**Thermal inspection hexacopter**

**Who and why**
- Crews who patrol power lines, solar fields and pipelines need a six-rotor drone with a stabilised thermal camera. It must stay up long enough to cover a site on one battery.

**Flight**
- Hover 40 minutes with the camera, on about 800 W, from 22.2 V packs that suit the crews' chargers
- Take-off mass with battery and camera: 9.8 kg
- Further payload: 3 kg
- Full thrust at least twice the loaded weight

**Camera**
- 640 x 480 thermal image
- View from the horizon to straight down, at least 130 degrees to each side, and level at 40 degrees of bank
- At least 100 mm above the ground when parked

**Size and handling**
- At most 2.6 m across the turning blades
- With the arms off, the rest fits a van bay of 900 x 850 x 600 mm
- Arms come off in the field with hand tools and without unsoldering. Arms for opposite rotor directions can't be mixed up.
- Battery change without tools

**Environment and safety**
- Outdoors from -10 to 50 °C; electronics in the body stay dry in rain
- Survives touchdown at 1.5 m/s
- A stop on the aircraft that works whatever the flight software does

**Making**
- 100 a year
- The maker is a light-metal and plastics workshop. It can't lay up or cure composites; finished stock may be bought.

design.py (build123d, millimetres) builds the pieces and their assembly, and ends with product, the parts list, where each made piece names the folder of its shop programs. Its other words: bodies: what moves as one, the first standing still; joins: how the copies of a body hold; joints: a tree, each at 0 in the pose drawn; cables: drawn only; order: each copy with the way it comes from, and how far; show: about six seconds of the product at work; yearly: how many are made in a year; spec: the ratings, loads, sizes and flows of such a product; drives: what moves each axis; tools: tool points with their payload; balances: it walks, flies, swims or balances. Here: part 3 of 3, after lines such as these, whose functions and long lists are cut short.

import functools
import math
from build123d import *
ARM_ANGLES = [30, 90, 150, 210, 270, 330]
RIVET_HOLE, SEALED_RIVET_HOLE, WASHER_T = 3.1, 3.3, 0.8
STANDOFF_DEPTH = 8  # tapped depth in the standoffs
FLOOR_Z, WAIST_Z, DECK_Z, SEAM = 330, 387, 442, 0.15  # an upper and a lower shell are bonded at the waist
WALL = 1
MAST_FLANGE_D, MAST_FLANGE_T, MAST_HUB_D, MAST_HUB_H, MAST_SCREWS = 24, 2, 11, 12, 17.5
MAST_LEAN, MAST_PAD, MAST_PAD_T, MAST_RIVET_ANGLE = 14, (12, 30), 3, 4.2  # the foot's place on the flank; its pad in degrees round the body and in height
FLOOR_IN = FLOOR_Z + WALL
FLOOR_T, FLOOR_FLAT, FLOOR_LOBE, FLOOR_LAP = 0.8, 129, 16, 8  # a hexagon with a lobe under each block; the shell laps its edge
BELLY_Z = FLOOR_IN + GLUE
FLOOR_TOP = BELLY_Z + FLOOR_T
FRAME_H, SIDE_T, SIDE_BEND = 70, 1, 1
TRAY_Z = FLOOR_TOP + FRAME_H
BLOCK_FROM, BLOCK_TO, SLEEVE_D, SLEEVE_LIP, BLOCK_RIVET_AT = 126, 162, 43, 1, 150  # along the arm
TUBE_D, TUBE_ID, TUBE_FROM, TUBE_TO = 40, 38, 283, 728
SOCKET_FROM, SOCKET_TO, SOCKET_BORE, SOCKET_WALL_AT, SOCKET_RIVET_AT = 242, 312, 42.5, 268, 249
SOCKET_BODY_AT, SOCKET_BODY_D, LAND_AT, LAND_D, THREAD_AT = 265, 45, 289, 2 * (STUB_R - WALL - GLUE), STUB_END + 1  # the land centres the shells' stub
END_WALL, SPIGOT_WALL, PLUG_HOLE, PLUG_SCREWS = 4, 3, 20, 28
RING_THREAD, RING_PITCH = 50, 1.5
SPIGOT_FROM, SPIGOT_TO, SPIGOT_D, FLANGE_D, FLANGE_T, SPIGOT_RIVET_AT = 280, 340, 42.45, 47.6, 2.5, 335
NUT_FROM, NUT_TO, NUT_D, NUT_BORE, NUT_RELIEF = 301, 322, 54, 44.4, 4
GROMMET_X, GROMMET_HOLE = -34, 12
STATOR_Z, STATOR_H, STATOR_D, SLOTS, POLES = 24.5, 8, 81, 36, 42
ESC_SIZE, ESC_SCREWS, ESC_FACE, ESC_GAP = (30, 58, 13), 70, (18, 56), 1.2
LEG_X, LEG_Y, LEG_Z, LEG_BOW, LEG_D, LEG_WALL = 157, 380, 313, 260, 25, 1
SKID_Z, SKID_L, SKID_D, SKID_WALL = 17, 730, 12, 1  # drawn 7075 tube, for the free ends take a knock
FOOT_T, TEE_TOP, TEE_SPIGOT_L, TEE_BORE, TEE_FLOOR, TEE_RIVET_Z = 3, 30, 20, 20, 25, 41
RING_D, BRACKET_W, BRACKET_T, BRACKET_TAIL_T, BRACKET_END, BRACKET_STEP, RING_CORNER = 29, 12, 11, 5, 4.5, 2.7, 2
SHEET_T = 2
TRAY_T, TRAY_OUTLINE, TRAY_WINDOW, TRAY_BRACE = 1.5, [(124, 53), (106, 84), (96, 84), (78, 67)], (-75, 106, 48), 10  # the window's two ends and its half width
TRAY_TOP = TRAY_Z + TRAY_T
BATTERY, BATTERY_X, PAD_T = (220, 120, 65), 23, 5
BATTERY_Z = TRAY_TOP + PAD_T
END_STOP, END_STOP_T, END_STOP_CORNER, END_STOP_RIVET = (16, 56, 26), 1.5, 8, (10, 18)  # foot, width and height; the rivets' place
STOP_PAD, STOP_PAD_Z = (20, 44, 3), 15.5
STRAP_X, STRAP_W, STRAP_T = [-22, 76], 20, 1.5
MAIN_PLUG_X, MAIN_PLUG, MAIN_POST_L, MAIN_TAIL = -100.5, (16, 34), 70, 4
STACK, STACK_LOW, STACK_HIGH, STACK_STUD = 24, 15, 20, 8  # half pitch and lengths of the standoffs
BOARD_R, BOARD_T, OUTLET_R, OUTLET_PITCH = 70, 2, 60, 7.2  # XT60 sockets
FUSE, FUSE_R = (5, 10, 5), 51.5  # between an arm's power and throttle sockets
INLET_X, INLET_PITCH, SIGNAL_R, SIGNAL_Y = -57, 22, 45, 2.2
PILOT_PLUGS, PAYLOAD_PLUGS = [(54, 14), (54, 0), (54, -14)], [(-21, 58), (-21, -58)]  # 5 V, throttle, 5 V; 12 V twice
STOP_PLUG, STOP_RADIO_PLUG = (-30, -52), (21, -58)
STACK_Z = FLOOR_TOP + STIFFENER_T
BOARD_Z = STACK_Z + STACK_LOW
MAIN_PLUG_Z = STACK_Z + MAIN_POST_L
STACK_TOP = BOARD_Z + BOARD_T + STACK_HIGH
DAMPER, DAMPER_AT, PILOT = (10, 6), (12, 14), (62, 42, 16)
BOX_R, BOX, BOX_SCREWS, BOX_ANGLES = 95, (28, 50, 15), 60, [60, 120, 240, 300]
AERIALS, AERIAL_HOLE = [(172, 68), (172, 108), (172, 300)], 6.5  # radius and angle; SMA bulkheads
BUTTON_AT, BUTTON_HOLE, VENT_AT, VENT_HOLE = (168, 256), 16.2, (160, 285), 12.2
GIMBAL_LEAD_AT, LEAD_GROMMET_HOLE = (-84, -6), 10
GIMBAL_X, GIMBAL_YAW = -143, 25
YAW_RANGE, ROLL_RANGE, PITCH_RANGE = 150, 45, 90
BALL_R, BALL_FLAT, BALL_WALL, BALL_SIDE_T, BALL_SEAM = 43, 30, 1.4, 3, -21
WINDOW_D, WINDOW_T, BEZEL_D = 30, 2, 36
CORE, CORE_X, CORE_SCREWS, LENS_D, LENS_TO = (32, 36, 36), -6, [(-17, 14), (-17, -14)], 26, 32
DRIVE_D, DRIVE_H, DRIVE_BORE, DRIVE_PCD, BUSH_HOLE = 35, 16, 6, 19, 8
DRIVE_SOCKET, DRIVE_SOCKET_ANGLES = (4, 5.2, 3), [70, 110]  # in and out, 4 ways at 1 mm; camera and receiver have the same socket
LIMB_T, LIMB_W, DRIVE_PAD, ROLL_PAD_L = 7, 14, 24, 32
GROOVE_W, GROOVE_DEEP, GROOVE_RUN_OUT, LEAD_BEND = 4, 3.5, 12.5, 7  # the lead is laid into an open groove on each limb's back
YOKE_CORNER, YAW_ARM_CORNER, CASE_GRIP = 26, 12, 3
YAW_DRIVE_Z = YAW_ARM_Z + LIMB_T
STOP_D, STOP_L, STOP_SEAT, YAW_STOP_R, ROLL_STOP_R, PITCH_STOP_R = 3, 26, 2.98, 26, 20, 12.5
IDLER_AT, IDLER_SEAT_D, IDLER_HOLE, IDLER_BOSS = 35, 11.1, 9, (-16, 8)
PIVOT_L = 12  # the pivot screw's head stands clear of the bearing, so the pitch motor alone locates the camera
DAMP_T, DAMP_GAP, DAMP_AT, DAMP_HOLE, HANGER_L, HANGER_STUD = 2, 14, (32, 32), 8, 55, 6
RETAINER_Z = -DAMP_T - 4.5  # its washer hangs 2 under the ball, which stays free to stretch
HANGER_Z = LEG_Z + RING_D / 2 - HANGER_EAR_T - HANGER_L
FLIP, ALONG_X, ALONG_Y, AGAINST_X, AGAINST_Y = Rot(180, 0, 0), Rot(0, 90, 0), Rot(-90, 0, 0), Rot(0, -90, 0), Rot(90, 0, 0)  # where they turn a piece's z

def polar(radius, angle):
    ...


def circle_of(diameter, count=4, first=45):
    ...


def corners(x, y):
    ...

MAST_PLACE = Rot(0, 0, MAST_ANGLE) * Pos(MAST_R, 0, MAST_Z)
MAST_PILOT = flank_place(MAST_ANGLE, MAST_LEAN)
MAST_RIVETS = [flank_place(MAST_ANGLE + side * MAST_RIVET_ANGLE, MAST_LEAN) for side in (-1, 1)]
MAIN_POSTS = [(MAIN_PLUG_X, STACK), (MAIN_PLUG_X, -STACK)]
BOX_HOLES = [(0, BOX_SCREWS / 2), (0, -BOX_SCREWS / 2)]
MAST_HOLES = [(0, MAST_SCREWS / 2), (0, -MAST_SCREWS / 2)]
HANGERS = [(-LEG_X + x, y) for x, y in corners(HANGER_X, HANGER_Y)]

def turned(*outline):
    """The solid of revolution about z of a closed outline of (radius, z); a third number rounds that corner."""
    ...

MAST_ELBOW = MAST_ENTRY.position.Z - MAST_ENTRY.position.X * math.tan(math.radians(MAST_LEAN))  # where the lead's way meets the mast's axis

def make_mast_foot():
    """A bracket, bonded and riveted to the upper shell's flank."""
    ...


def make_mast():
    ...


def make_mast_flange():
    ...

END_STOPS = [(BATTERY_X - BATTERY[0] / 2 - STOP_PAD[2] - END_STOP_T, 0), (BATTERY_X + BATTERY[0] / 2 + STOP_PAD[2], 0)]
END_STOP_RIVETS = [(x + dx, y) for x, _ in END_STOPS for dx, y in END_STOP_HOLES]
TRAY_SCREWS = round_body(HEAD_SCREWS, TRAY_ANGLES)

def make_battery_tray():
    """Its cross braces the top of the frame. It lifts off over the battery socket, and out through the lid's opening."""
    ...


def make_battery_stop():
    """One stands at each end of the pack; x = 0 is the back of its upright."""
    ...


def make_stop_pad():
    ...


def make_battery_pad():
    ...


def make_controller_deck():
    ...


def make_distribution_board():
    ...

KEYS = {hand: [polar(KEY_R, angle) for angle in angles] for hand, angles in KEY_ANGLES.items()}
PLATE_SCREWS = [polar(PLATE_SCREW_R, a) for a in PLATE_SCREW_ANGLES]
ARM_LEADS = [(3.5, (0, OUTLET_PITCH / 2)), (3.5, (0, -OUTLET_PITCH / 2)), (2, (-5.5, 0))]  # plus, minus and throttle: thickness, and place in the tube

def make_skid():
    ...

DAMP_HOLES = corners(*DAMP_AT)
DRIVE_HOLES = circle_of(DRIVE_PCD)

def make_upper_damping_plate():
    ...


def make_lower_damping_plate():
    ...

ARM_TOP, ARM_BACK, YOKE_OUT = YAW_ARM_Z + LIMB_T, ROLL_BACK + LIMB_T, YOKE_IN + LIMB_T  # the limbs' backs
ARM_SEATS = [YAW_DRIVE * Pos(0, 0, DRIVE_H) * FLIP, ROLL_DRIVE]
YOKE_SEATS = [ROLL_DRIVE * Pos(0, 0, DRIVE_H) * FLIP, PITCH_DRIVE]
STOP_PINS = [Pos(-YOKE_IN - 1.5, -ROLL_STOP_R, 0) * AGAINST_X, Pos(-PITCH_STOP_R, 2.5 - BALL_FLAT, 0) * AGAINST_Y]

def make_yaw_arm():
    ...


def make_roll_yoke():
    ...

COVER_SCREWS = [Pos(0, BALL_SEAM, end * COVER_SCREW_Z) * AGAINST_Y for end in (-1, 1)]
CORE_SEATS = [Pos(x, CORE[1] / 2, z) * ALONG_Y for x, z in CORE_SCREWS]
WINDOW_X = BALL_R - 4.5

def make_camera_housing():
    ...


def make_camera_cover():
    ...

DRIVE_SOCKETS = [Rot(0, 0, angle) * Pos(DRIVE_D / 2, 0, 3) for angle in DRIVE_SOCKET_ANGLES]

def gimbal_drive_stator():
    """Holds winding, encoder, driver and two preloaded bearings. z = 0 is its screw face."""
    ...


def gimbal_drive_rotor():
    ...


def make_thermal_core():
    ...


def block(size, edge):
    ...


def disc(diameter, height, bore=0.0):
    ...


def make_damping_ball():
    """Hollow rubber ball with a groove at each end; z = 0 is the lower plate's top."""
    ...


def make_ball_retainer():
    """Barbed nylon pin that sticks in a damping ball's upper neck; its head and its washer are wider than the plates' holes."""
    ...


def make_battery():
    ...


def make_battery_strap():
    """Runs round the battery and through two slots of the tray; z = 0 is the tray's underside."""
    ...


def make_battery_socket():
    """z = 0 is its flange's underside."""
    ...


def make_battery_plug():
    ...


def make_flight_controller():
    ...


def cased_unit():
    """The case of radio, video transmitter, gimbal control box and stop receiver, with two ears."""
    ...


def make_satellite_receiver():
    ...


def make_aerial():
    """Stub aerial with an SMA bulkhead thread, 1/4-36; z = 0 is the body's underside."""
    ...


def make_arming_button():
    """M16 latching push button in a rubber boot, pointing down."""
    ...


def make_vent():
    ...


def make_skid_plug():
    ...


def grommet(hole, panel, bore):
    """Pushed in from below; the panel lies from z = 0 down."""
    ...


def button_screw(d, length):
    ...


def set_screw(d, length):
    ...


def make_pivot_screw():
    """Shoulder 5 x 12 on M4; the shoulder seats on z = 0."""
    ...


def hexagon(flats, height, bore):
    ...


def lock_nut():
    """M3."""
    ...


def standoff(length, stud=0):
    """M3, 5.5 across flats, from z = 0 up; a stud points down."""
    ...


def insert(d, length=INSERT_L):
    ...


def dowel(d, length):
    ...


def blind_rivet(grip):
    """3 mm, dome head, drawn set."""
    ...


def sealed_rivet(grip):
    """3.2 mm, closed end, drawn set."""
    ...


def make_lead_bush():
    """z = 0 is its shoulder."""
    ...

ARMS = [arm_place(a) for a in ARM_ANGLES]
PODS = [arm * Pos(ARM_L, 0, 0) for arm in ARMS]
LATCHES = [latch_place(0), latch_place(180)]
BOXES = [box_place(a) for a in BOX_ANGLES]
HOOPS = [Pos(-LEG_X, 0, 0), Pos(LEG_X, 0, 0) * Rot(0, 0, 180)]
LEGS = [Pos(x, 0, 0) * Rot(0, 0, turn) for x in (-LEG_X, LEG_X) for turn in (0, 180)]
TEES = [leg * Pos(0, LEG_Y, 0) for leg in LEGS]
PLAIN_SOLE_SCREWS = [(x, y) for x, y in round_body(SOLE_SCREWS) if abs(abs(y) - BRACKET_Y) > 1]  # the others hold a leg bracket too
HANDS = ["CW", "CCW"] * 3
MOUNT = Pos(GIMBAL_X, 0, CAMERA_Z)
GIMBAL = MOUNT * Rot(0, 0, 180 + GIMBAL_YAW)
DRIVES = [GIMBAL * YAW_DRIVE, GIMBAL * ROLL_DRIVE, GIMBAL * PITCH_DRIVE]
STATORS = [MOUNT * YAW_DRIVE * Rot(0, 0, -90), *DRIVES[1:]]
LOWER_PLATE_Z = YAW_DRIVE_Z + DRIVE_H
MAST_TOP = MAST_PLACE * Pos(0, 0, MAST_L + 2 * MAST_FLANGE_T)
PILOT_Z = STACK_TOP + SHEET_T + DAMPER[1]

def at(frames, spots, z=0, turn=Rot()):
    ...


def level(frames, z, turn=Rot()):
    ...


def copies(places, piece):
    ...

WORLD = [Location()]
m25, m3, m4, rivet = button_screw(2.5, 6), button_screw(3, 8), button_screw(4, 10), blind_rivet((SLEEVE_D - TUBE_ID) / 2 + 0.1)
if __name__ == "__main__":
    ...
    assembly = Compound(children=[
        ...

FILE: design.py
        *copies(at(TEES, [(0, -SKID_D / 2 - 6)], SKID_Z, AGAINST_Y), set_screw(4, 6)),  # Skid set screw, thread lock
        *copies(level(TEES, FOOT_T), turned((0, -FOOT_T), (8.4, -FOOT_T), (10, 0), (0, 0))),  # Rubber foot
        *copies(at(WORLD, [(0, LEG_Y), (0, -LEG_Y)], SKID_Z, ALONG_X), make_skid()),  # Skid
        *copies([Pos(end * SKID_L / 2, y, SKID_Z) * Rot(0, 90 * end, 0) for end in (1, -1) for y in (LEG_Y, -LEG_Y)], make_skid_plug()),  # Skid plug
        *copies(at(WORLD, corners(STACK, STACK) + MAIN_POSTS, BELLY_Z, FLIP), m3),  # Floor screw, nylon patch
        *copies(at(WORLD, corners(STACK, STACK), STACK_Z), standoff(STACK_LOW)),  # Board standoff
        Pos(0, 0, BOARD_Z) * make_distribution_board(),  # Distribution board-1
        *copies([Rot(0, 0, a) * Pos(FUSE_R, 0, BOARD_Z + BOARD_T) for a in ARM_ANGLES], block(FUSE, 0.5)),  # Arm fuse
        *copies(at(WORLD, corners(STACK, STACK), BOARD_Z + BOARD_T), standoff(STACK_HIGH, STACK_STUD)),  # Deck standoff
        Pos(0, 0, STACK_TOP) * make_controller_deck(),  # Controller deck-1
        *copies(at(WORLD, corners(STACK, STACK), STACK_TOP + SHEET_T), m3),  # Deck screw
        *copies(at(WORLD, corners(*DAMPER_AT), STACK_TOP + SHEET_T), disc(*DAMPER)),  # Controller damper
        Pos(0, 0, PILOT_Z) * make_flight_controller(),  # Flight controller-1
        BOXES[0] * cased_unit(),  # Command radio-1
        BOXES[1] * cased_unit(),  # Video transmitter-1
        BOXES[2] * cased_unit(),  # Gimbal control box-1
        BOXES[3] * cased_unit(),  # Stop receiver-1
        *copies(at(BOXES, BOX_HOLES, -FLOOR_T, FLIP), m3),  # Unit screw
        *copies(at(BOXES, BOX_HOLES, 2), lock_nut()),  # Unit nut
        *copies(at(WORLD, [polar(*a) for a in AERIALS], FLOOR_Z), make_aerial()),  # Aerial
        *copies(at(WORLD, [polar(*a) for a in AERIALS], FLOOR_IN), hexagon(8, 2, 6.35)),  # Aerial nut
        Pos(*polar(*BUTTON_AT), FLOOR_Z) * make_arming_button(),  # Arming button-1
        Pos(*polar(*BUTTON_AT), FLOOR_IN) * hexagon(19, 3, 16),  # Button nut-1
        Pos(*polar(*VENT_AT), FLOOR_Z) * make_vent(),  # Vent-1
        Pos(*polar(*VENT_AT), FLOOR_IN) * hexagon(15, 3, 12),  # Vent nut-1
        Pos(*GIMBAL_LEAD_AT, FLOOR_TOP) * grommet(LEAD_GROMMET_HOLE, FLOOR_T, 7),  # Lead grommet-1
        MAST_PLACE * make_mast_foot(),  # Mast foot-1
        *copies(level(MAST_RIVETS, MAST_PAD_T), sealed_rivet(MAST_PAD_T + WALL + WASHER_T + 0.1)),  # Mast rivet
        *copies(at([MAST_PLACE], MAST_HOLES), insert(2.5)),  # Mast insert
        *copies([MAST_PLACE, MAST_TOP * FLIP], make_mast_flange()),  # Mast flange
        *copies(at([MAST_PLACE, MAST_TOP * FLIP], MAST_HOLES, MAST_FLANGE_T), m25),  # Mast screw, thread lock
        MAST_PLACE * Pos(0, 0, MAST_FLANGE_T) * make_mast(),  # Mast-1
        MAST_TOP * make_satellite_receiver(),  # Satellite receiver-1
        *copies(at(WORLD, MAIN_POSTS, STACK_Z), standoff(MAIN_POST_L)),  # Socket standoff
        Pos(MAIN_PLUG_X, 0, MAIN_PLUG_Z) * make_battery_socket(),  # Battery socket-1
        *copies(at(WORLD, MAIN_POSTS, MAIN_PLUG_Z + 2), m3),  # Socket screw, thread lock
        Pos(0, 0, TRAY_Z) * make_battery_tray(),  # Battery tray-1
        *copies(at(WORLD, TRAY_SCREWS, TRAY_TOP), m4),  # Tray screw, thread lock
        *copies(at(WORLD, END_STOPS, TRAY_TOP), make_battery_stop()),  # Battery stop
        *copies(at(WORLD, END_STOP_RIVETS, TRAY_TOP + END_STOP_T), blind_rivet(TRAY_T + END_STOP_T)),  # Stop rivet
        *copies([Pos(BATTERY_X + end * BATTERY[0] / 2, 0, TRAY_TOP + STOP_PAD_Z) * Rot(0, 90 * end, 0) for end in (-1, 1)], make_stop_pad()),  # Stop pad
        Pos(BATTERY_X, 0, TRAY_TOP) * make_battery_pad(),  # Battery pad-1
        Pos(BATTERY_X, 0, BATTERY_Z) * make_battery(),  # Battery-1
        *copies(at(WORLD, [(x, 0) for x in STRAP_X], TRAY_Z), make_battery_strap()),  # Battery strap
        Pos(MAIN_PLUG_X, 0, MAIN_PLUG_Z) * make_battery_plug(),  # Battery plug-1
        *copies(at(WORLD, HANGERS, HANGER_Z + HANGER_L, FLIP), standoff(HANGER_L, HANGER_STUD)),  # Gimbal standoff
        Pos(GIMBAL_X, 0, HANGER_Z - DAMP_T) * make_upper_damping_plate(),  # Upper damping plate-1
        *copies(at(WORLD, HANGERS, HANGER_Z - DAMP_T, FLIP), m3),  # Hanger screw, thread lock
        *copies(at([MOUNT], DAMP_HOLES, LOWER_PLATE_Z + DAMP_T), make_damping_ball()),  # Damping ball
        *copies(at([MOUNT], DAMP_HOLES, LOWER_PLATE_Z + DAMP_T), make_ball_retainer()),  # Ball retainer
        *copies(at([MOUNT], DAMP_HOLES, LOWER_PLATE_Z + DAMP_T + RETAINER_Z), disc(11, 1, 3.7)),  # Retainer washer
        MOUNT * Pos(0, 0, LOWER_PLATE_Z) * make_lower_damping_plate(),  # Lower damping plate-1
        *copies([MOUNT * Pos(0, 0, LOWER_PLATE_Z + DAMP_T), *level(DRIVES[1:], -LIMB_T, FLIP)], make_lead_bush()),  # Lead bush

        MOUNT * Pos(-YAW_STOP_R, 0, LOWER_PLATE_Z) * FLIP * standoff(20),  # Yaw stop-1
        MOUNT * Pos(-YAW_STOP_R, 0, LOWER_PLATE_Z + DAMP_T) * m3,  # Yaw stop screw, thread lock-1
        *copies(STATORS, gimbal_drive_stator()),  # Gimbal motor stator
        *copies(DRIVES, gimbal_drive_rotor()),  # Gimbal motor rotor
        *copies(at(STATORS[:1], DRIVE_HOLES, -DAMP_T, FLIP), m25),  # Stator screw, thread lock
        *copies(at(DRIVES[2:], DRIVE_HOLES, DRIVE_H + CASE_GRIP), m25),  # Rotor screw, thread lock
        *copies(at([GIMBAL * seat for seat in ARM_SEATS + YOKE_SEATS], DRIVE_HOLES, -LIMB_T, FLIP), button_screw(2.5, 10)),  # Limb screw, thread lock
        GIMBAL * make_yaw_arm(),  # Yaw arm-1
        GIMBAL * make_roll_yoke(),  # Roll yoke-1
        *copies([GIMBAL * place for place in STOP_PINS], dowel(STOP_D, STOP_L)),  # Stop pin
        GIMBAL * Pos(0, -IDLER_AT, 0) * AGAINST_Y * disc(11, 5, 7.3),  # Pitch bearing outer ring-1
        GIMBAL * Pos(0, -IDLER_AT, 0) * AGAINST_Y * disc(6.9, 5, 5),  # Pitch bearing inner ring-1
        GIMBAL * Pos(0, -BALL_FLAT, 0) * AGAINST_Y * make_pivot_screw(),  # Pivot screw, thread lock-1
        GIMBAL * Pos(0, -BALL_FLAT, 0) * AGAINST_Y * insert(4, 8),  # Pivot insert-1
        GIMBAL * make_camera_housing(),  # Camera housing-1
        GIMBAL * make_camera_cover(),  # Camera cover-1
        *copies([GIMBAL * place for place in COVER_SCREWS], insert(2.5)),  # Cover insert
        *copies([GIMBAL * place * Pos(0, 0, CASE_GRIP) for place in COVER_SCREWS], m25),  # Cover screw, thread lock
        GIMBAL * make_thermal_core(),  # Thermal camera core-1
        *copies([GIMBAL * place * Pos(0, 0, CASE_GRIP) for place in CORE_SEATS], m25),  # Core screw, thread lock
        GIMBAL * Pos(CORE_X - CORE[0] / 2, 0, 0) * AGAINST_X * block((16, 16, 3), 1),  # Camera gyro-1
        GIMBAL * Pos(WINDOW_X, 0, 0) * ALONG_X * disc(WINDOW_D, WINDOW_T),  # Camera window-1
    ])


# ================================================================ product
def point(place, *spot):
    return [round(v, 3) for v in (place * Pos(*spot)).position]


def way(place, *direction):
    return [round(v, 6) for v in (place * Pos(*direction)).position - place.position]


def of(name, k, count=1):
    """The k-th set (from 0) of count copies of a piece."""
    return [f"{name}-{k * count + n + 1}" for n in range(count)]


def one(name, k=0):
    return f"{name}-{k + 1}"


def made(name, material, finish, **more):
    return {name: {"folder": name.lower().replace(" ", "_"), "material": material, "finish": finish, **more}}


def bought(name, what, material=None, finish=None, grams=None, **more):
    return {name: {"bought": what, **{key: value for key, value in (("material", material), ("finish", finish), ("grams", grams)) if value}, **more}}


def thread(male, d, pitch, start, end):
    return {"male": male, "d": d, "pitch": pitch, "from": list(start), "to": list(end)}


def tapped(d, pitch, spots, z0, z1):
    return [thread(False, d, pitch, (x, y, z0), (x, y, z1)) for x, y in spots]


def standoff_threads(length, stud=0):
    top = thread(False, 3, 0.5, (0, 0, length), (0, 0, length - min(STANDOFF_DEPTH, length / 2) if length > 2 * STANDOFF_DEPTH else 0))
    return [top, thread(True, 3, 0.5, (0, 0, 0), (0, 0, -stud))] if stud else [top, thread(False, 3, 0.5, (0, 0, 0), (0, 0, STANDOFF_DEPTH))] if length > 2 * STANDOFF_DEPTH else [top]


ALU, STRONG, BENDING, LAMINATE, STEEL = "aluminium 6061-T6", "aluminium 7075-T6", "aluminium 5052-H32", "phenolic laminate", "stainless steel 304"
SATIN, ANODISED, PLASTIC, POD_BLACK = "#22262e paint", "black anodised", "black plastic", "#16181c plastic"
STATOR = "wound stator 8108 for a brushless outrunner motor, 81 x 8, 36 slots, 170 KV, 22.2 V, 800 W"
DRIVE = "brushless gimbal motor 2806, 35 x 16, hollow shaft, 12 V, 0.06 N m, with magnetic encoder and driver"
CONNECTOR, MAIN = "2 power contacts 60 A and 2 signal pins", "anti-spark battery connector, 300 A peak"
LATCH = "toggle latch 50 x 18, wire bail, spring safety catch, stainless, 300 N"
PIECES = {}
for entry in [
    made("Lower shell", "ASA", SATIN), made("Upper shell", "ASA", SATIN), made("Seam strip", "ASA", PLASTIC), made("Mast foot", "PA12", PLASTIC),
    made("Lid", "ASA", "#3a4049 paint"), made("Catch pad", "PA12", PLASTIC), made("Lid gasket", "foam", "black foam"),
    made("Floor plate", ALU, ANODISED), made("Floor stiffener", "aluminium 6063-T6", ANODISED), made("Side wall", BENDING, "aluminium"), made("Root block", ALU, ANODISED),
    made("Battery tray", STRONG, ANODISED), made("Battery stop", BENDING, "aluminium"), made("Controller deck", LAMINATE, PLASTIC), made("Battery pad", "foam", "black foam"), made("Stop pad", "foam", "black foam"),
    made("Distribution board", "FR4", "green plastic"), made("Mast", ALU, ANODISED), made("Mast flange", ALU, ANODISED), made("Neck bung", "foam", "black foam"),
    *[made(f"Arm socket {hand}", ALU, ANODISED, threads=[thread(True, RING_THREAD, RING_PITCH, (0, 0, THREAD_AT - SOCKET_FROM), (0, 0, SOCKET_TO - SOCKET_FROM))]) for hand in KEYS],
    *[made(f"Arm spigot {hand}", ALU, ANODISED) for hand in KEYS],
    made("Ring nut", ALU, ANODISED, threads=[thread(False, RING_THREAD, RING_PITCH, (0, 0, 0), (0, 0, SOCKET_TO + FLANGE_T - NUT_FROM - NUT_RELIEF))]),
    made("Pod bowl", "PA6-GF30", POD_BLACK), made("Pod collar", "PA6-GF30", POD_BLACK), made("Motor plate", ALU, ANODISED), made("Thermal pad", "silicone", "grey rubber"), made("Motor base", ALU, ANODISED), made("Bearing spacer", ALU, "aluminium"),
    made("Motor bell", ALU, ANODISED), made("Motor shaft", "stainless steel 303", "stainless steel"), made("Propeller plate", ALU, "aluminium"),
    made("Leg bracket", ALU, ANODISED), made("Payload hanger", ALU, ANODISED), made("Leg hoop", STRONG, "#141823 paint"), made("Skid tee", ALU, ANODISED), made("Skid", STRONG, ANODISED),
    made("Upper damping plate", ALU, ANODISED), made("Lower damping plate", ALU, ANODISED), made("Yaw arm", ALU, ANODISED), made("Roll yoke", ALU, ANODISED), made("Camera housing", "PA12", PLASTIC), made("Camera cover", "PA12", PLASTIC),
    bought("Arm tube", "roll-wrapped carbon fibre tube 40 x 38, cut to 445 and drilled", "carbon fibre", "#2a2e33 plastic", 84),
    bought("Spar", "roll-wrapped carbon fibre tube 40 x 38, cut to 141 and drilled", "carbon fibre", "#2a2e33 plastic", 26.7),
    bought("Propeller CW", "carbon propeller 29.5 x 9.5, clockwise", "carbon fibre", "#c6cbd0 plastic", 92), bought("Propeller CCW", "carbon propeller 29.5 x 9.5, anticlockwise", "carbon fibre", "#c6cbd0 plastic", 92),
    bought("Motor stator", STATOR, "electrical steel", "steel", 72), bought("Motor winding", STATOR, "copper", "#4a2a1c paint", 38),
    bought("Motor magnet ring", "rotor ring for brushless outrunner motor 8108, 42 NdFeB magnets N42SH on a steel yoke", "steel", "nickel", 39),
    bought("Motor bearing outer ring", "BEARING 6902", grams=11), bought("Motor bearing inner ring", "BEARING 6902", grams=5), bought("Pitch bearing outer ring", "BEARING 685"), bought("Pitch bearing inner ring", "BEARING 685"),
    bought("Shaft shim", "shim ring 15 x 21 x 0.5, steel, DIN 988", "steel", "steel", 0.7), bought("Shaft circlip", "shaft circlip DIN 471 15 x 1, groove 14.3 x 1.1", "spring steel", "blackened steel", 0.7, flexible=True),
    bought("Wave washer", "wave spring washer 15 x 22 x 0.25, for 15 mm shaft, 35 N", "spring steel", "blackened steel", 0.4, flexible=True),
    bought("Speed controller", "brushless speed controller (ESC), sensorless, 6S 25.2 V, 40 A, 60 A peak, potted", "aluminium", "#2b2f36 paint", 48),
    bought("Arm receptacle", f"flanged panel socket, {CONNECTOR}", "nylon", "yellow plastic", 8), bought("Arm plug", f"flanged panel plug, {CONNECTOR}", "nylon", "yellow plastic", 8),
    bought("Arm O-ring", "ORING 42x1.5", "rubber NBR"), bought("Nut lock screw, nylon patch", "set screw M4 x 5 with brass tip, hexagon socket 2", STEEL, "stainless steel", 0.35, threads=[thread(True, 4, 0.7, (0, 0, 0.9), (0, 0, 5))]),
    bought("Battery", "lithium polymer battery 6S, 22.2 V, 30 Ah, 666 Wh, 10 C, with protection board, thermistor and balance lead", "lithium cells", "#2d4f8c plastic", 3500),
    bought("Battery socket", f"{MAIN}, panel socket", "nylon", "yellow plastic", 24), bought("Battery plug", f"{MAIN}, plug", "nylon", "yellow plastic", 20),
    bought("Battery strap", "hook-and-loop strap, 20 mm webbing", "fabric", "black fabric", 8, flexible=True),
    bought("Flight controller", "flight controller with three inertial units and barometer, two 5 V inputs, 2.5 W", "plastic", "#d9731a plastic", 45), bought("Controller damper", "self-adhesive gel damper 10 x 6", "rubber", "blue rubber", 0.5),
    bought("Command radio", "command and telemetry radio 915 MHz, 5 V 2 W", "aluminium", "grey paint", 30), bought("Video transmitter", "digital video transmitter 2.4 GHz, 12 V 5 W", "aluminium", "grey paint", 38),
    bought("Gimbal control box", "gimbal control box, 12 V 1 W", "aluminium", "grey paint", 28),
    bought("Stop receiver", "coded radio relay receiver 433 MHz with hand transmitter, contact closes and holds on command, 5 V 0.2 W", "aluminium", "grey paint", 25),
    bought("Arm fuse", "surface-mount fuse 60 A, 32 V DC, 10 x 5 x 5", "plastic", "white plastic", 0.8),
    bought("Satellite receiver", "GNSS receiver with compass, 5 V 0.5 W", "plastic", "#e8e4e4 plastic", 36, threads=tapped(2.5, 0.45, MAST_HOLES, 0, 6)),
    bought("Aerial", "stub aerial with SMA bulkhead", "plastic", PLASTIC, 9, threads=[thread(True, 6.35, 0.706, (0, 0, 0), (0, 0, 8))]), bought("Aerial nut", "SMA panel nut 1/4-36", "brass", "nickel", 0.4, threads=[thread(False, 6.35, 0.706, (0, 0, 0), (0, 0, 2))]),
    bought("Arming button", "latching arming and stop push button M16 with rubber boot, 5 V 50 mA", "plastic", "black rubber", 11, threads=[thread(True, 16, 1, (0, 0, 0), (0, 0, 12))]), bought("Button nut", "panel nut M16 x 1", "nylon", PLASTIC, 0.5, threads=[thread(False, 16, 1, (0, 0, 0), (0, 0, 3))]),
    bought("Vent", "membrane pressure vent M12", "nylon", PLASTIC, 2, threads=[thread(True, 12, 1.5, (0, 0, 0), (0, 0, 9))]), bought("Vent nut", "panel nut M12 x 1.5", "nylon", PLASTIC, 0.3, threads=[thread(False, 12, 1.5, (0, 0, 0), (0, 0, 3))]),
    bought("Gimbal motor stator", DRIVE, "aluminium", ANODISED, 24, threads=tapped(2.5, 0.45, DRIVE_HOLES, 0, 5)), bought("Gimbal motor rotor", DRIVE, "aluminium", ANODISED, 17, threads=tapped(2.5, 0.45, DRIVE_HOLES, DRIVE_H, DRIVE_H - 3.8)),
    bought("Thermal camera core", "uncooled thermal camera core 640 x 480, 17 um, 19 mm lens, 12 V 2 W", "aluminium", "#3b3d42 paint", 78, threads=[thread(False, 2.5, 0.45, point(seat, 0, 0, 0), point(seat, 0, 0, -5)) for seat in CORE_SEATS]),
    bought("Camera gyro", "gyro sensor module, self-adhesive, 3.3 V", "FR4", "green plastic", 1.5), bought("Camera window", "germanium window 30 x 2, coated", "glass", "#4b4660 paint", 7.5),
    bought("Damping ball", "gimbal damping ball 16 x 14, for 8 mm holes", "rubber", "black rubber", 1.8, flexible=True), bought("Ball retainer", "anti-drop pin for damping balls", "nylon", PLASTIC, 0.4),
    bought("Retainer washer", "push-on nylon washer 11 x 3.7 x 1 for anti-drop pins", "nylon", PLASTIC, 0.1), bought("Lead bush", "nylon shoulder bush, 8 mm hole, 6 mm bore, 2 mm panel", "nylon", PLASTIC, 0.1),
    bought("Phase grommet", "push-in rubber grommet, 12 mm hole, 8 mm bore, 2.5 mm panel", "rubber", "black rubber", 0.7, flexible=True), bought("Lead grommet", "push-in rubber grommet, 10 mm hole, 7 mm bore, 0.8 mm panel", "rubber", "black rubber", 0.3, flexible=True),
    bought("Rubber foot", "FOOT 20x3"), bought("Skid plug", "push-in rubber plug for 12 x 1 tube", "rubber", "black rubber", 1),
    bought("Latch base", LATCH, STEEL, "stainless steel", 3.8), bought("Latch lever", LATCH, STEEL, "stainless steel", 6.7),
    bought("Catch plate", "catch plate for toggle latch 50, 18 wide, stainless, 400 N", STEEL, "stainless steel", 2), bought("Rivet washer", "large washer ISO7093 M3, 9 x 0.8", STEEL, "stainless steel", 0.35),
    *[bought(name, f"closed-end blind rivet 3.2 x {length}, aluminium, ISO 15973", "aluminium", "aluminium", 0.4, set=True) for name, length in (("Catch rivet", 12.5), ("Latch rivet", 8), ("Mast rivet", 10.5))],
    *[bought(name, "blind rivet 3 x 6, black aluminium, ISO 15977", "aluminium", ANODISED, 0.3, set=True) for name in ("Pod rivet", "Tee rivet", "Spar rivet", "Spigot rivet", "Ring rivet", "Stop rivet")],
    bought("Pivot screw, thread lock", f"shoulder screw 5 x {PIVOT_L}, M4, 12.9", "alloy steel", "blackened steel", 4, threads=[thread(True, 4, 0.7, (0, 0, -2), (0, 0, -8))]),
    bought("Board standoff", "hexagon standoff M3 x 15, female-female, nylon", "nylon", "white plastic", 0.35, threads=standoff_threads(STACK_LOW)),
    bought("Deck standoff", "male-female hexagon standoff M3 x 20 + 8, nylon", "nylon", "white plastic", 0.7, threads=standoff_threads(STACK_HIGH, STACK_STUD)),
    bought("Socket standoff", "hexagon standoff M3 x 70, female-female, aluminium", "aluminium", "red paint", 4.6, threads=standoff_threads(MAIN_POST_L)),
    bought("Gimbal standoff", "male-female hexagon standoff M3 x 55 + 6, aluminium", "aluminium", ANODISED, 3.9, threads=standoff_threads(HANGER_L, HANGER_STUD)),
    bought("Yaw stop", "hexagon standoff M3 x 20, female-female, aluminium", "aluminium", ANODISED, 1.1, threads=standoff_threads(20)),
    *[bought(name, size, STEEL, "stainless steel") for size, names in {
        "ISO7380 M2.5x6": ["Receptacle screw, thread lock", "Plug screw, thread lock", "Mast screw, thread lock", "Stator screw, thread lock", "Rotor screw, thread lock", "Cover screw, thread lock", "Core screw, thread lock"],
        "ISO7380 M2.5x10": ["Limb screw, thread lock"], "ISO7380 M4x8": ["Sole screw, thread lock", "Wall screw, thread lock"], "ISO7380 M4x10": ["Motor screw, thread lock", "Tray screw, thread lock"],
        "ISO7380 M4x14": ["Bracket tail screw, thread lock"], "ISO7380 M4x20": ["Bracket screw, thread lock"],
        "ISO7380 M3x8": ["Pod screw, thread lock", "Controller screw, thread lock", "Deck screw", "Socket screw, thread lock", "Unit screw", "Floor screw, nylon patch", "Hanger screw, thread lock", "Yaw stop screw, thread lock"],
        "ISO10642 M3x20": ["Propeller screw, thread lock"], "ISO4026 M4x6": ["Skid set screw, thread lock"], "ISO10511 M3": ["Unit nut"],
        "ISO2338 4x26": ["Arm key"], "ISO2338 3x26": ["Stop pin"]}.items() for name in names],
    *[bought(name, size) for size, names in {"INSERT M3x4": ["Pod insert"], "INSERT M2.5x4": ["Mast insert", "Cover insert"], "INSERT M4x8": ["Pivot insert"]}.items() for name in names],
]:
    PIECES.update(entry)

LOWER, UPPER, FLOOR = "Lower shell-1", "Upper shell-1", "Floor plate-1"
SIX = range(len(ARM_ANGLES))
Z_UP, Z_DOWN = [0, 0, 1], [0, 0, -1]


def handed(name, k):
    """Arm k's copy of a piece that comes in two hands."""
    return one(f"{name} {HANDS[k]}", k // 2)


BODIES = {"frame": [LOWER, UPPER]}
for k in SIX:
    BODIES[f"rotor {k + 1}"] = [*(one(name, k) for name in ("Motor bell", "Motor magnet ring", "Motor shaft", "Wave washer", "Shaft shim", "Shaft circlip", "Propeller plate")), handed("Propeller", k),
                                *of("Motor bearing inner ring", k, 2), *of("Propeller screw, thread lock", k, 4)]
BODIES["yaw arm"] = ["Yaw arm-1", "Lead bush-2", "Gimbal motor rotor-1", "Gimbal motor stator-2", *of("Limb screw, thread lock", 0, 8)]
BODIES["roll yoke"] = ["Roll yoke-1", "Lead bush-3", "Gimbal motor rotor-2", "Gimbal motor stator-3", *of("Stop pin", 0, 2), "Pitch bearing outer ring-1", *of("Limb screw, thread lock", 1, 8)]
BODIES["camera"] = ["Camera housing-1", "Camera cover-1", "Gimbal motor rotor-3", "Thermal camera core-1", "Camera gyro-1", "Camera window-1", "Pitch bearing inner ring-1", "Pivot screw, thread lock-1", "Pivot insert-1",
                    *of("Rotor screw, thread lock", 0, 4), *of("Cover insert", 0, 2), *of("Cover screw, thread lock", 0, 2), *of("Core screw, thread lock", 0, 2)]

# Epoxy bonds the tubes and the frame, retaining compound the bearings, and elastic polyurethane all that joins ASA to metal. The arm fuses are soldered.
JOINS = [[LOWER, UPPER, "glue"], [FLOOR, LOWER, "glue"], ["Lid gasket-1", UPPER, "glue"], ["Mast foot-1", UPPER, "glue"], ["Battery pad-1", "Battery tray-1", "glue"],
         ["Battery plug-1", "Battery socket-1", "press"], ["Lead grommet-1", FLOOR, "snap"], *[[one("Lead bush", k), host, "glue"] for k, host in enumerate(("Lower damping plate-1", "Yaw arm-1", "Roll yoke-1"))], ["Mast-1", "Mast flange-1", "glue"], ["Mast-1", "Mast flange-2", "glue"],
         ["Pitch bearing outer ring-1", "Roll yoke-1", "glue"], ["Pitch bearing inner ring-1", "Pivot screw, thread lock-1", "press"],
         ["Pivot insert-1", "Camera cover-1", "press"], ["Camera gyro-1", "Thermal camera core-1", "glue"], ["Camera window-1", "Camera housing-1", "glue"]]
for k in range(2):
    JOINS += [[one("Mast insert", k), "Mast foot-1", "press"], [one("Cover insert", k), "Camera housing-1", "press"], [one("Stop pin", k), "Roll yoke-1", "press"], [one("Floor stiffener", k), FLOOR, "glue"], [one("Stop pad", k), one("Battery stop", k), "glue"]]
    JOINS += [[one("Catch pad", k), "Lid-1", "glue"], [one("Mast rivet", k), "Mast foot-1", "stake"], [one("Mast rivet", k), one("Rivet washer", 4 + k), "stake"], [one("Battery strap", k), "Battery-1", "tie"], [one("Battery strap", k), "Battery tray-1", "tie"]]
for k in range(4):
    hoop = one("Leg hoop", k // 2)
    JOINS += [[one(name, k), hoop, "glue"] for name in ("Leg bracket", "Payload hanger", "Skid tee")] + [[one("Ring rivet", n), hoop, "stake"] for n in (k, k + 4)]
    JOINS += [[one("Tee rivet", k), one("Skid tee", k), "stake"], [one("Rubber foot", k), one("Skid tee", k), "glue"], [one("Latch rivet", k), UPPER, "stake"], [one("Latch rivet", k), one("Latch base", k // 2), "stake"],
              [one("Catch rivet", k), "Lid-1", "stake"], [one("Catch rivet", k), one("Catch plate", k // 2), "stake"], [one("Skid plug", k), one("Skid", k % 2), "press"],
              [one("Stop rivet", k), "Battery tray-1", "stake"], [one("Stop rivet", k), one("Battery stop", k // 2), "stake"],
              [one("Controller damper", k), "Controller deck-1", "glue"], [one("Controller damper", k), "Flight controller-1", "glue"],
              [one("Damping ball", k), "Upper damping plate-1", "snap"], [one("Damping ball", k), "Lower damping plate-1", "snap"], [one("Ball retainer", k), one("Damping ball", k), "press"], [one("Retainer washer", k), one("Ball retainer", k), "snap"]]
for k in SIX:
    socket = handed("Arm socket", k)
    JOINS += [[one(a, k), one(b, k), how] for a, b, how in (("Spar", "Root block", "glue"), ("Spigot rivet", "Arm tube", "stake"), ("Pod bowl", "Arm tube", "glue"), ("Pod collar", "Arm tube", "glue"), ("Pod collar", "Pod bowl", "glue"),
                                                            ("Neck bung", "Pod bowl", "glue"), ("Phase grommet", "Motor plate", "snap"), ("Pod rivet", "Pod bowl", "stake"),
                                                            ("Motor stator", "Motor base", "glue"), ("Motor magnet ring", "Motor bell", "glue"), ("Motor shaft", "Motor bell", "press"), ("Shaft circlip", "Motor shaft", "snap"))]
    JOINS += [[one("Arm fuse", k), "Distribution board-1", "glue"], [one("Side wall", k), FLOOR, "glue"], [socket, one("Spar", k), "glue"], [one("Arm tube", k), handed("Arm spigot", k), "glue"]]
    JOINS += [[copy, half, "glue"] for copy in (socket, one("Seam strip", k)) for half in (LOWER, UPPER)]
    for name, count, host, how in (("Thermal pad", 2, one("Speed controller", k), "glue"), ("Spar rivet", 2, one("Spar", k), "stake"), ("Arm key", 2, socket, "press"),
                                   ("Pod insert", len(PLATE_SCREWS), one("Pod collar", k), "press"), ("Motor bearing outer ring", 2, one("Motor base", k), "press"), ("Motor bearing inner ring", 2, one("Motor shaft", k), "glue")):
        JOINS += [[copy, host, how] for copy in of(name, k, count)]


def put(names, direction=None, travel=40, **more):
    return {"put": [names] if isinstance(names, str) else names, **({"from": direction, "travel": travel} if direction else {}), **more}


def group(name, *steps):
    return {"group": name, "steps": list(steps)}


def bearing(k):
    return [one("Motor bearing outer ring", k), one("Motor bearing inner ring", k)]


def spar_steps(k):
    out, up = way(ARMS[k], 1, 0, 0), way(ARMS[k], 0, 0, 1)
    return [group(f"spar {k + 1}", put(handed("Arm socket", k)), put(of("Arm key", k, 2), out, 60), put(one("Spar", k), way(ARMS[k], -1, 0, 0)), put(one("Spar rivet", 2 * k + 1), up),
                  put(one("Arm receptacle", k), out, 60), put(of("Receptacle screw, thread lock", k, 2), out, 60)), put(f"@spar {k + 1}", out, 60), put(one("Spar rivet", 2 * k), up)]


def hoop_steps(k):
    hoop, outward = one("Leg hoop", k), way(HOOPS[k], -1, 0, 0)
    return [group(f"hoop {k + 1}", put(hoop), put(of("Payload hanger", k, 2) + of("Leg bracket", k, 2), along=hoop), put(of("Ring rivet", k, 2) + of("Ring rivet", k + 2, 2), outward),
                  put(of("Skid tee", k, 2), Z_DOWN), *[put(one("Tee rivet", n), way(LEGS[n], 0, -1, 0)) for n in (2 * k, 2 * k + 1)], put(of("Rubber foot", k, 2), Z_DOWN)),
            put(f"@hoop {k + 1}", Z_DOWN), put(of("Bracket screw, thread lock", k, 2) + of("Bracket tail screw, thread lock", k, 2), Z_DOWN)]


def arm_steps(k):
    out, inward, up, down = (way(ARMS[k], *d) for d in ((1, 0, 0), (-1, 0, 0), (0, 0, 1), (0, 0, -1)))
    n = k + 1
    return [
        group(f"bell {n}", put(one("Motor bell", k)), put(one("Motor shaft", k), down), put(one("Motor magnet ring", k), down), put(one("Wave washer", k), down)),
        group(f"drive {n}", put(one("Motor base", k)), put(bearing(2 * k), down), put(one("Bearing spacer", k), down), put(bearing(2 * k + 1), down), put([one("Motor stator", k), one("Motor winding", k)], up),
              put(f"@bell {n}", up), put(one("Shaft shim", k), down), put(one("Shaft circlip", k), down), put(one("Motor plate", k), down), put(of("Motor screw, thread lock", k, 4), down), put(one("Phase grommet", k), down),
              put(of("Thermal pad", k, 2), down), put(one("Speed controller", k), down), put(of("Controller screw, thread lock", k, 2), down)),
        group(f"pod {n}", put(one("Pod collar", k)), put(of("Pod insert", k, len(PLATE_SCREWS)), up), put(one("Neck bung", k), down), put(one("Pod bowl", k), down)),
        group(f"arm {n}", put(handed("Arm spigot", k)), put(one("Arm plug", k), inward), put(of("Plug screw, thread lock", k, 2), inward), put(one("Arm O-ring", k), inward, 60), put(one("Ring nut", k), out, 60),
              put(one("Arm tube", k), out, 70), put(one("Spigot rivet", k), down), put(f"@pod {n}", out, 60), put(one("Pod rivet", k), down), put(f"@drive {n}", up, 50), put(of("Pod screw, thread lock", k, len(PLATE_SCREWS)), up, 50)),
        put(f"@arm {n}", out, 60), put(one("Nut lock screw, nylon patch", k), down)]


def latch_steps(k):
    """Riveted from the inside."""
    inward = way(LATCHES[k], 0, 0, -1)
    return [put([one("Latch base", k), one("Latch lever", k)], way(LATCHES[k], 0, 0, 1)), put(of("Rivet washer", k, 2), inward, 20), put(of("Latch rivet", k, 2), inward, 20)]


FRONT, BACK, PORT, STARBOARD = (way(GIMBAL, *d) for d in ((1, 0, 0), (-1, 0, 0), (0, 1, 0), (0, -1, 0)))  # as the camera looks
# The board comes with the battery socket soldered on, and each arm receptacle with its leads and their plugs: nothing is soldered in the body.
# The aircraft stays dead until it is whole: battery, plug and lid come last, the lid with its latches' levers swung aside.
ORDER = [
    put(FLOOR), put(of("Floor stiffener", 0, 2) + of("Side wall", 0, 6), Z_UP), *[put(one("Root block", k), way(Rot(0, 0, ARM_ANGLES[k]), 1, 0, 0), 60) for k in SIX],
    put(of("Sole screw, thread lock", 0, len(PLAIN_SOLE_SCREWS)), Z_DOWN), put(of("Wall screw, thread lock", 0, 4), Z_UP), *[step for k in SIX for step in spar_steps(k)],
    put(of("Board standoff", 0, 4) + of("Socket standoff", 0, 2), Z_UP, 80), put(of("Floor screw, nylon patch", 0, 6), Z_DOWN), put("Lead grommet-1", Z_DOWN),
    put(["Command radio-1", "Video transmitter-1", "Gimbal control box-1", "Stop receiver-1"], Z_UP, 80), put(of("Unit screw", 0, 8), Z_DOWN), put(of("Unit nut", 0, 8), Z_UP, 80),
    group("board", put("Distribution board-1"), put(of("Arm fuse", 0, 6), Z_UP)), put("@board", Z_UP, 80), put("Battery socket-1", Z_UP, 80), put(of("Socket screw, thread lock", 0, 2), Z_UP), put(of("Deck standoff", 0, 4), Z_UP, 80),
    put("Controller deck-1", Z_UP, 60), put(of("Deck screw", 0, 4), Z_UP, 60), put(of("Controller damper", 0, 4), Z_UP, 60), put("Flight controller-1", Z_UP, 60),
    group("tray", put("Battery tray-1"), put(of("Battery stop", 0, 2), Z_UP), put(of("Stop rivet", 0, 4), Z_UP), put("Battery pad-1", Z_UP), put("Stop pad-1", [1, 0, 0]), put("Stop pad-2", [-1, 0, 0])), put("@tray", Z_UP), put(of("Tray screw, thread lock", 0, len(TRAY_SCREWS)), Z_UP),
    group("belly", put(LOWER), put(of("Aerial", 0, 3) + ["Arming button-1", "Vent-1"], Z_DOWN), put(of("Aerial nut", 0, 3) + ["Button nut-1", "Vent nut-1"], Z_UP, 70), put(of("Seam strip", 0, 6), Z_UP)), put("@belly", Z_DOWN, 80),
    group("top", put(UPPER), *latch_steps(0), *latch_steps(1), put("Mast foot-1", way(MAST_PILOT, 0, 0, 1)), put(of("Mast insert", 0, 2), Z_UP), put("Lid gasket-1", Z_UP),
          *[step for k, place in enumerate(MAST_RIVETS) for step in (put(one("Rivet washer", 4 + k), way(place, 0, 0, -1), 20), put(one("Mast rivet", k), way(place, 0, 0, 1)))]), put("@top", Z_UP, 70),
    *hoop_steps(0), *hoop_steps(1), put(of("Skid", 0, 2), [1, 0, 0], 600),
    *[put(one("Skid set screw, thread lock", k), way(LEGS[k], 0, -1, 0)) for k in range(4)], put(of("Skid plug", 0, 2), [1, 0, 0]), put(of("Skid plug", 1, 2), [-1, 0, 0]),
    *[step for k in SIX for step in arm_steps(k)],
    put(of("Gimbal standoff", 0, 4), Z_DOWN), put("Upper damping plate-1", Z_DOWN), put(of("Hanger screw, thread lock", 0, 4), Z_DOWN), put(of("Damping ball", 0, 4), Z_DOWN),
    group("camera", put("Camera housing-1"), put(of("Cover insert", 0, 2), STARBOARD), put("Camera window-1", FRONT), put(["Gimbal motor rotor-3", "Gimbal motor stator-3"], PORT), put(of("Rotor screw, thread lock", 0, 4), STARBOARD, 70),
          put("Thermal camera core-1", STARBOARD, 60), put(of("Core screw, thread lock", 0, 2), PORT), put("Camera gyro-1", STARBOARD, 60), put("Camera cover-1", STARBOARD), put("Pivot insert-1", STARBOARD), put(of("Cover screw, thread lock", 0, 2), STARBOARD)),
    group("gimbal", put("Lower damping plate-1"), put("Lead bush-1", Z_UP), put(["Gimbal motor stator-1", "Gimbal motor rotor-1"], Z_DOWN), put(of("Stator screw, thread lock", 0, 4), Z_UP), put("Yaw stop-1", Z_DOWN), put("Yaw stop screw, thread lock-1", Z_UP),
          put("Yaw arm-1", Z_DOWN), put("Lead bush-2", BACK), put(of("Limb screw, thread lock", 0, 4), Z_DOWN), put(["Gimbal motor stator-2", "Gimbal motor rotor-2"], FRONT), put(of("Limb screw, thread lock", 1, 4), BACK),
          put("Roll yoke-1", FRONT), put("Lead bush-3", PORT), put(of("Limb screw, thread lock", 2, 4), FRONT), put("Stop pin-1", BACK), put(["Pitch bearing outer ring-1", "Pitch bearing inner ring-1"], STARBOARD),
          put("@camera", FRONT, 90), put(of("Limb screw, thread lock", 3, 4), PORT), put("Pivot screw, thread lock-1", STARBOARD), put("Stop pin-2", STARBOARD)),
    put("@gimbal", Z_DOWN), *[put(one("Ball retainer", k), path=[[0, 0, 29], [0, math.copysign(70, y), 0], [0, 0, -300]]) for k, (x, y) in enumerate(DAMP_HOLES)],
    *[put(one("Retainer washer", k), path=[[0, 0, -6], [0, math.copysign(70, y), 0], [0, 0, -300]]) for k, (x, y) in enumerate(DAMP_HOLES)],
    put("Mast flange-1", Z_UP), put(of("Mast screw, thread lock", 0, 2), Z_UP), put("Mast-1", Z_UP),
    group("receiver", put("Satellite receiver-1"), put("Mast flange-2", Z_DOWN), put(of("Mast screw, thread lock", 1, 2), Z_DOWN)), put("@receiver", Z_UP),
    *[put(names, way(ARMS[k], 0, 0, 1)) for k in SIX for names in (handed("Propeller", k), one("Propeller plate", k), of("Propeller screw, thread lock", k, 4))],
    put("Battery-1", Z_UP, 80), put(of("Battery strap", 0, 2), in_place="threaded"), put("Battery plug-1", Z_UP, 60),
    group("lid", put("Lid-1"), *[put(names, way(LATCHES[k], 0, 0, 1)) for k in range(2) for names in (one("Catch pad", k), one("Catch plate", k), of("Catch rivet", k, 2))]),
    put("@lid", Z_UP, 100, aside={one("Latch lever", k): way(LATCHES[k], -40, 0, 20) for k in range(2)}),
]


def lead(d, colour, *spots):
    """A cable through spots: (place, point, direction), and the body if it isn't the frame."""
    return {"d": d, "finish": f"{colour} rubber", "through": [[(body or ["frame"])[0], point(place, *spot), way(place, *Vector(heading).normalized())] for place, spot, heading, *body in spots]}


HERE, BOARD_TOP, PILOT_PORT = Location(), BOARD_Z + BOARD_T, PILOT_Z + PILOT[2] / 2
OUT, IN, RISE, FALL, RIGHTWARD, LEFTWARD = (1, 0, 0), (-1, 0, 0), (0, 0, 1), (0, 0, -1), (0, 1, 0), (0, -1, 0)


def battery_leads(side, colour):
    x, y, bend, top, tail = MAIN_PLUG_X, side * MAIN_PLUG[1] / 4, 24, MAIN_PLUG_Z + 32, MAIN_PLUG_Z - MAIN_TAIL
    inlet, (across, up) = (INLET_X, side * INLET_PITCH / 2, BOARD_TOP), polar(bend, 45)
    return [lead(8, colour, (HERE, (BATTERY_X - BATTERY[0] / 2, y + side * (2 * bend - 2), top + bend), (-2, -side, 0)), (HERE, (x, y + side * bend, top + bend), (0, -side, 0)),
                 (HERE, (x, y + side * (bend - across), top + up), (0, -side, -1)), (HERE, (x, y, top), FALL)),
            lead(8, colour, (HERE, (x, y, tail), FALL), (HERE, (Vector(x, y, tail) + inlet) / 2, (8, 0, -1)), (HERE, inlet, FALL))]


def arm_leads(k):
    arm, pod, spoke, face = ARMS[k], PODS[k], Rot(0, 0, ARM_ANGLES[k]), -ESC_SIZE[0] / 2
    leads = []
    for (d, (drop, y)), colour, r, bend, end in zip(ARM_LEADS, ("red", "black", "white"), (OUTLET_R, OUTLET_R, SIGNAL_R), (14, 14, 22), ((face, 10, 1), (face, -10, 1), (face, 5.5, -2))):
        leads += [lead(d, colour, (spoke, (r, y, BOARD_TOP), RISE), (spoke, (r, y, BOARD_TOP + 20), RISE), (spoke, (r + bend, y, BOARD_TOP + 20 + bend), OUT), (arm, (BLOCK_FROM, y, -drop), OUT), (arm, (SOCKET_WALL_AT + END_WALL - 10, y, -drop), OUT)),
                  lead(d, colour, (arm, (SPIGOT_FROM + 10, y, -drop), OUT), (arm, (TUBE_TO, y, -drop), OUT), (pod, (GROMMET_X - 8, *end[1:]), OUT), (pod, end, OUT))]
    return leads + [lead(3, "black", (pod, (face, y, x + 1.5), IN), (pod, (GROMMET_X + 11, y, x + 1.5), IN), (pod, (GROMMET_X + x, y, 12.5), RISE), (pod, (GROMMET_X + x, y, STATOR_Z - 3), RISE)) for x, y in circle_of(3.6, 3, 0)]


def gimbal_leads():
    box, (gx, gy), sunk, aside, turn = BOXES[2], GIMBAL_LEAD_AT, GROOVE_DEEP - 1.2, 1.8, LEAD_BEND
    top, back, cheek, arm_bend, yoke_bend = ARM_TOP - sunk, sunk - ARM_BACK, YOKE_OUT - sunk, YAW_ARM_CORNER + LIMB_T - sunk, YOKE_CORNER + LIMB_T - sunk
    (yaw, _), (roll_out, roll_in), (pitch_out, pitch_in) = ([stator * socket * Pos(-DRIVE_SOCKET[0], 0, 0) for socket in DRIVE_SOCKETS] for stator in STATORS)

    def on(body, *spots):
        return [(GIMBAL, *spot, body) for spot in spots]

    def from_socket(socket, body):
        """Out of a motor's socket, and round toward its screw face."""
        return [(socket, (0, 0, 0), OUT, body), (socket, (DRIVE_SOCKET[0], 0, 0), OUT, body), (socket, (DRIVE_SOCKET[0] + turn, 0, -turn), FALL, body)]

    def into_socket(socket, body):
        return [(socket, spot, -Vector(heading), body) for _, spot, heading, _ in reversed(from_socket(socket, body))]

    def into_bore(socket, stator, body):
        """From a motor's second socket round its pad, and through the bush into its hollow shaft."""
        x, low = DRIVE_SOCKET[0], -LIMB_T - 4 - turn
        return [*from_socket(socket, body), (socket, (x + turn, 0, low + turn), FALL, body), (socket, (x, 0, low), IN, body), (socket, (x + turn - DRIVE_D / 2, 0, low), IN, body),
                (stator, (0, 0, -LIMB_T - 1), RISE, body), (stator, (0, 0, 0), RISE, body)]

    down = [[(box, (-BOX[0] / 2, y, 10), IN), (HERE, (gx + side, gy - 16, FLOOR_TOP + 19), RIGHTWARD), (HERE, (gx + side, gy, FLOOR_TOP + 3), FALL), (HERE, (gx + side, gy, FLOOR_Z - 6), FALL)] for y, side in ((-14, 1.1), (-18, -1.1))]
    return [lead(2, "black", *down[0], (yaw, (18, 0, -12), RISE), (yaw, (6, 0, 0), IN), (yaw, (0, 0, 0), IN)),
            lead(2, "black", *down[1], (MOUNT, (14, 0, LOWER_PLATE_Z + 36), IN), (MOUNT, (0, 0, LOWER_PLATE_Z + 22), FALL), (MOUNT, (0, 0, LOWER_PLATE_Z), FALL),
                 *on("yaw arm", ((aside, 0, top + turn), FALL), ((aside - turn, 0, top), IN), ((back + arm_bend, 0, top), IN), ((back, 0, top - arm_bend), FALL), ((back - 5, 0.5, 32), (-1, 0.3, -2)), ((back - 9, 2 * turn, 15), (0, 2, -1))), *into_socket(roll_in, "yaw arm")),
            lead(2, "black", *into_bore(roll_out, STATORS[1], "yaw arm"),
                 *on("roll yoke", ((-cheek - turn, -aside, 0), OUT), ((-cheek, turn - aside, 0), RIGHTWARD), ((-cheek, cheek - yoke_bend, 0), RIGHTWARD), ((-38, 47, 0), (1, 1, 0)), ((-26, 56, 5), (2, 1, 2)), ((-14, 57, 21), (3, 0, 4))), *into_socket(pitch_in, "roll yoke")),
            lead(2, "black", *into_bore(pitch_out, STATORS[2], "roll yoke"), *on("camera", ((0, CORE[1] / 2 - DRIVE_SOCKET[0], 0), LEFTWARD))),
            lead(1, "black", *[(GIMBAL, (CORE_X - CORE[0] / 2 - x, y, 0), heading, "camera") for x, y, heading in ((3, 3, IN), (8, 8, RIGHTWARD), (3, 13, OUT), (0, 13, OUT))])]

# Rails
#   22.2 V  battery, 6 cells, 30 Ah; 36 A in hover, 246 A at full throttle. Two 6 AWG leads run through the anti-spark plug, which is the isolator, to the distribution board and its shunts.
#     There is no common fuse, which could cut all six motors in flight: ahead of the board only the pack protects the wiring. On the board each arm has a 60 A fuse, and each regulator one of 3 A.
#   5 V A, 5 V B  two regulators on the board, 2 A each, one lead each to the flight controller, which feeds the receiver and the command radio. Both also feed the stop receiver, through diodes on the board.
#   12 V  one regulator on the board, 2 A, one lead each to the video transmitter and the gimbal control box.
# Drives and sensors
#   Rotors 1 to 6  a 40 A speed controller in each pod: two 14 AWG leads with an XT60 plug and a throttle pair from the board, through the arm's plug; three 16 AWG phase leads to the winding. No brake, no encoder.
#     At 3,100 rpm a propeller takes 2.3 N m, which is 41 A at 170 KV.
#   Throttle  one loom from the flight controller to the board, which hands each signal on to its arm.
#   Gimbal  driver and encoder lie in each motor. The control box has one lead to the yaw motor, and one that runs through the hollow shafts from socket to socket: roll motor, pitch motor, camera and gyro.
#     They have four cores (12 V, ground, bus, video), and the receiver's lead has four too; their SH plugs, 5.7 across corners, pass every bore.
#   Satellite receiver, command radio, gimbal control box  one serial lead each to the flight controller.
#   Arming and stop button  one lead to the board. Latched in, it shorts all six throttle lines there, whatever the flight controller does, and the speed controllers cut the motors.
#     Releasing it starts nothing: the pilot steps back, and starts and stops the rotors by radio.
#   Stop receiver  one lead to the board, with 5 V and a contact in parallel with the button. The pilot's hand transmitter closes it, and it holds until the pack is unplugged; a lost link leaves it as it is.
# The two leads that leave through the floor are sealed in their grommet, and the gimbal's are held in their grooves, with silicone
CABLES = [
    *battery_leads(1, "red"), *battery_leads(-1, "black"), *[cable for k in SIX for cable in arm_leads(k)],
    *[lead(d, "grey", (HERE, (PILOT[0] / 2, y, PILOT_PORT), OUT), (HERE, (x, y, PILOT_PORT - x + PILOT[0] / 2), FALL), (HERE, (x, y, BOARD_TOP), FALL)) for d, (x, y) in zip((2.5, 3.5, 2.5), PILOT_PLUGS)],
    *[lead(2.5, "red", (HERE, (x, y, BOARD_TOP), RISE), (HERE, (x, y, BOARD_TOP + 12), RISE), (box, (-20, side * 12, 42), OUT), (box, (-4, side * 12, BOX[2]), FALL)) for (x, y), box, side in zip(PAYLOAD_PLUGS, BOXES[1:], (-1, 1))],
    lead(2.5, "grey", (HERE, (20, PILOT[1] / 2, PILOT_PORT), RIGHTWARD), (BOXES[0], (-20, 8, PILOT_PORT - FLOOR_TOP - 8), (1, 0, -0.6)), (BOXES[0], (0, 8, BOX[2]), FALL)),
    lead(2.5, "grey", (HERE, (-26, -PILOT[1] / 2, PILOT_PORT), LEFTWARD), (BOXES[2], (-20, -4, PILOT_PORT - FLOOR_TOP - 8), (1, 0, -0.6)), (BOXES[2], (0, -4, BOX[2]), FALL)),
    lead(2, "grey", (HERE, (*STOP_PLUG, BOARD_TOP), RISE), (BOXES[2], (-12, 4, FRAME_H / 2), OUT), (BOXES[2], (30, 6, FRAME_H / 2), OUT), (HERE, (*polar(*BUTTON_AT), FLOOR_Z + 16), FALL)),
    lead(2.5, "grey", (HERE, (*STOP_RADIO_PLUG, BOARD_TOP), RISE), (HERE, (*STOP_RADIO_PLUG, BOARD_TOP + 12), RISE), (BOXES[3], (-20, -12, 42), OUT), (BOXES[3], (-4, -12, BOX[2]), FALL)),
    lead(2.5, "black", (HERE, (-20, PILOT[1] / 2, PILOT_PORT), RIGHTWARD), (BOXES[1], (10, 0, FRAME_H / 2 + 8), OUT), (BOXES[1], (30, 0, FRAME_H / 2 + 8), OUT), (MAST_PILOT, (0, 0, -10), RISE),
         (MAST_PILOT, (0, 0, 9), RISE), (MAST_PLACE, (0, 0, MAST_ELBOW + 8), RISE), (MAST_TOP, (0, 0, DRIVE_SOCKET[0]), RISE)),
    lead(2, "black", (BOXES[2], (-BOX[0] / 2, -22, 5), IN), (HERE, (-72, -32, FLOOR_TOP + 13), RIGHTWARD), (HERE, (-72, 32, FLOOR_TOP + 13), RIGHTWARD), (BOXES[1], (-BOX[0] / 2, 22, 5), OUT)),
    *[lead(2, "brown", (box, (0, side * 6, BOX[2]), RISE), (box, (BOX[0] / 2, side * 6, FRAME_H / 2 - 4), OUT), (box, (30, side * 8, FRAME_H / 2 - 4), OUT), (HERE, (*polar(*aerial), FLOOR_Z + 8), FALL))
      for box, side, aerial in zip((BOXES[0], BOXES[1], BOXES[3]), (-1, -1, -1), AERIALS)],
    *gimbal_leads(),
]

CAMERA_AT = point(MOUNT, 0, 0, 0)
SPIN = {f"rotor {k + 1}": 1 if k % 2 else -1 for k in SIX}


def spun(turns):
    return {name: 360 * turns * hand for name, hand in SPIN.items()}


product = {
    "name": "Thermal inspection hexacopter drone",
    "yearly": 100,
    "pieces": PIECES,
    "bodies": BODIES,
    "joins": JOINS,
    "joints": [*[{"name": f"rotor {k + 1}", "type": "hinge", "on": "frame", "moves": f"rotor {k + 1}", "at": point(PODS[k], 0, 0, STATOR_Z), "axis": way(PODS[k], 0, 0, 1)} for k in SIX],
               {"name": "gimbal yaw", "type": "hinge", "on": "frame", "moves": "yaw arm", "at": point(MOUNT, 0, 0, YAW_DRIVE_Z + DRIVE_H / 2), "axis": Z_UP, "range": [-YAW_RANGE - GIMBAL_YAW, YAW_RANGE - GIMBAL_YAW]},
               {"name": "gimbal roll", "type": "hinge", "on": "yaw arm", "moves": "roll yoke", "at": point(DRIVES[1], 0, 0, DRIVE_H / 2), "axis": FRONT, "range": [-ROLL_RANGE, ROLL_RANGE]},
               {"name": "gimbal pitch", "type": "hinge", "on": "roll yoke", "moves": "camera", "at": CAMERA_AT, "axis": PORT, "range": [-PITCH_RANGE, PITCH_RANGE]}],
    "drives": [*[{"joint": f"rotor {k + 1}", "by": [one("Motor stator", k), one("Motor magnet ring", k)], "rated": 1.5, "peak": 2.3, "speed": 3100 * 6} for k in SIX],
               *[{"joint": f"gimbal {axis}", "by": [one("Gimbal motor stator", k), one("Gimbal motor rotor", k)], "rated": 0.06, "peak": 0.12, "speed": 90} for k, axis in enumerate(("yaw", "roll", "pitch"))]],
    # Further payload hangs from the four M3 holes in the rear hoop's hangers
    "tools": [{"on": "Payload hanger-3", "at": [LEG_X, 0, LEG_Z - RING_D / 2], "payload_kg": 3}],
    "balances": True,
    "cables": CABLES,
    "order": ORDER,
    "show": [{"move": {**spun(3), "gimbal yaw": -GIMBAL_YAW}, "seconds": 1.5},
             {"move": {**spun(7), "gimbal pitch": 80, "gimbal yaw": -GIMBAL_YAW - 90}, "seconds": 1.5, "steady": True},
             {"move": {**spun(11), "gimbal pitch": 30, "gimbal roll": 30, "gimbal yaw": 90 - GIMBAL_YAW}, "seconds": 1.5, "steady": True},
             {"move": {**spun(15), "gimbal pitch": -15, "gimbal roll": -25, "gimbal yaw": 0}, "seconds": 1.5, "steady": True}],
    # Power and hours hold for this build, 11.6 kg with its leads, in hover: 480 W of momentum over 2.65 m2 at 61 % and 13 W of avionics, on 80 % of the pack. 3 kg more make them 1,130 W and 28 minutes.
    "spec": {"grams": 9800, "volts": 22.2, "watts": 800, "run_hours": 0.67, "use": "outdoor", "celsius": [-10, 50]},
}
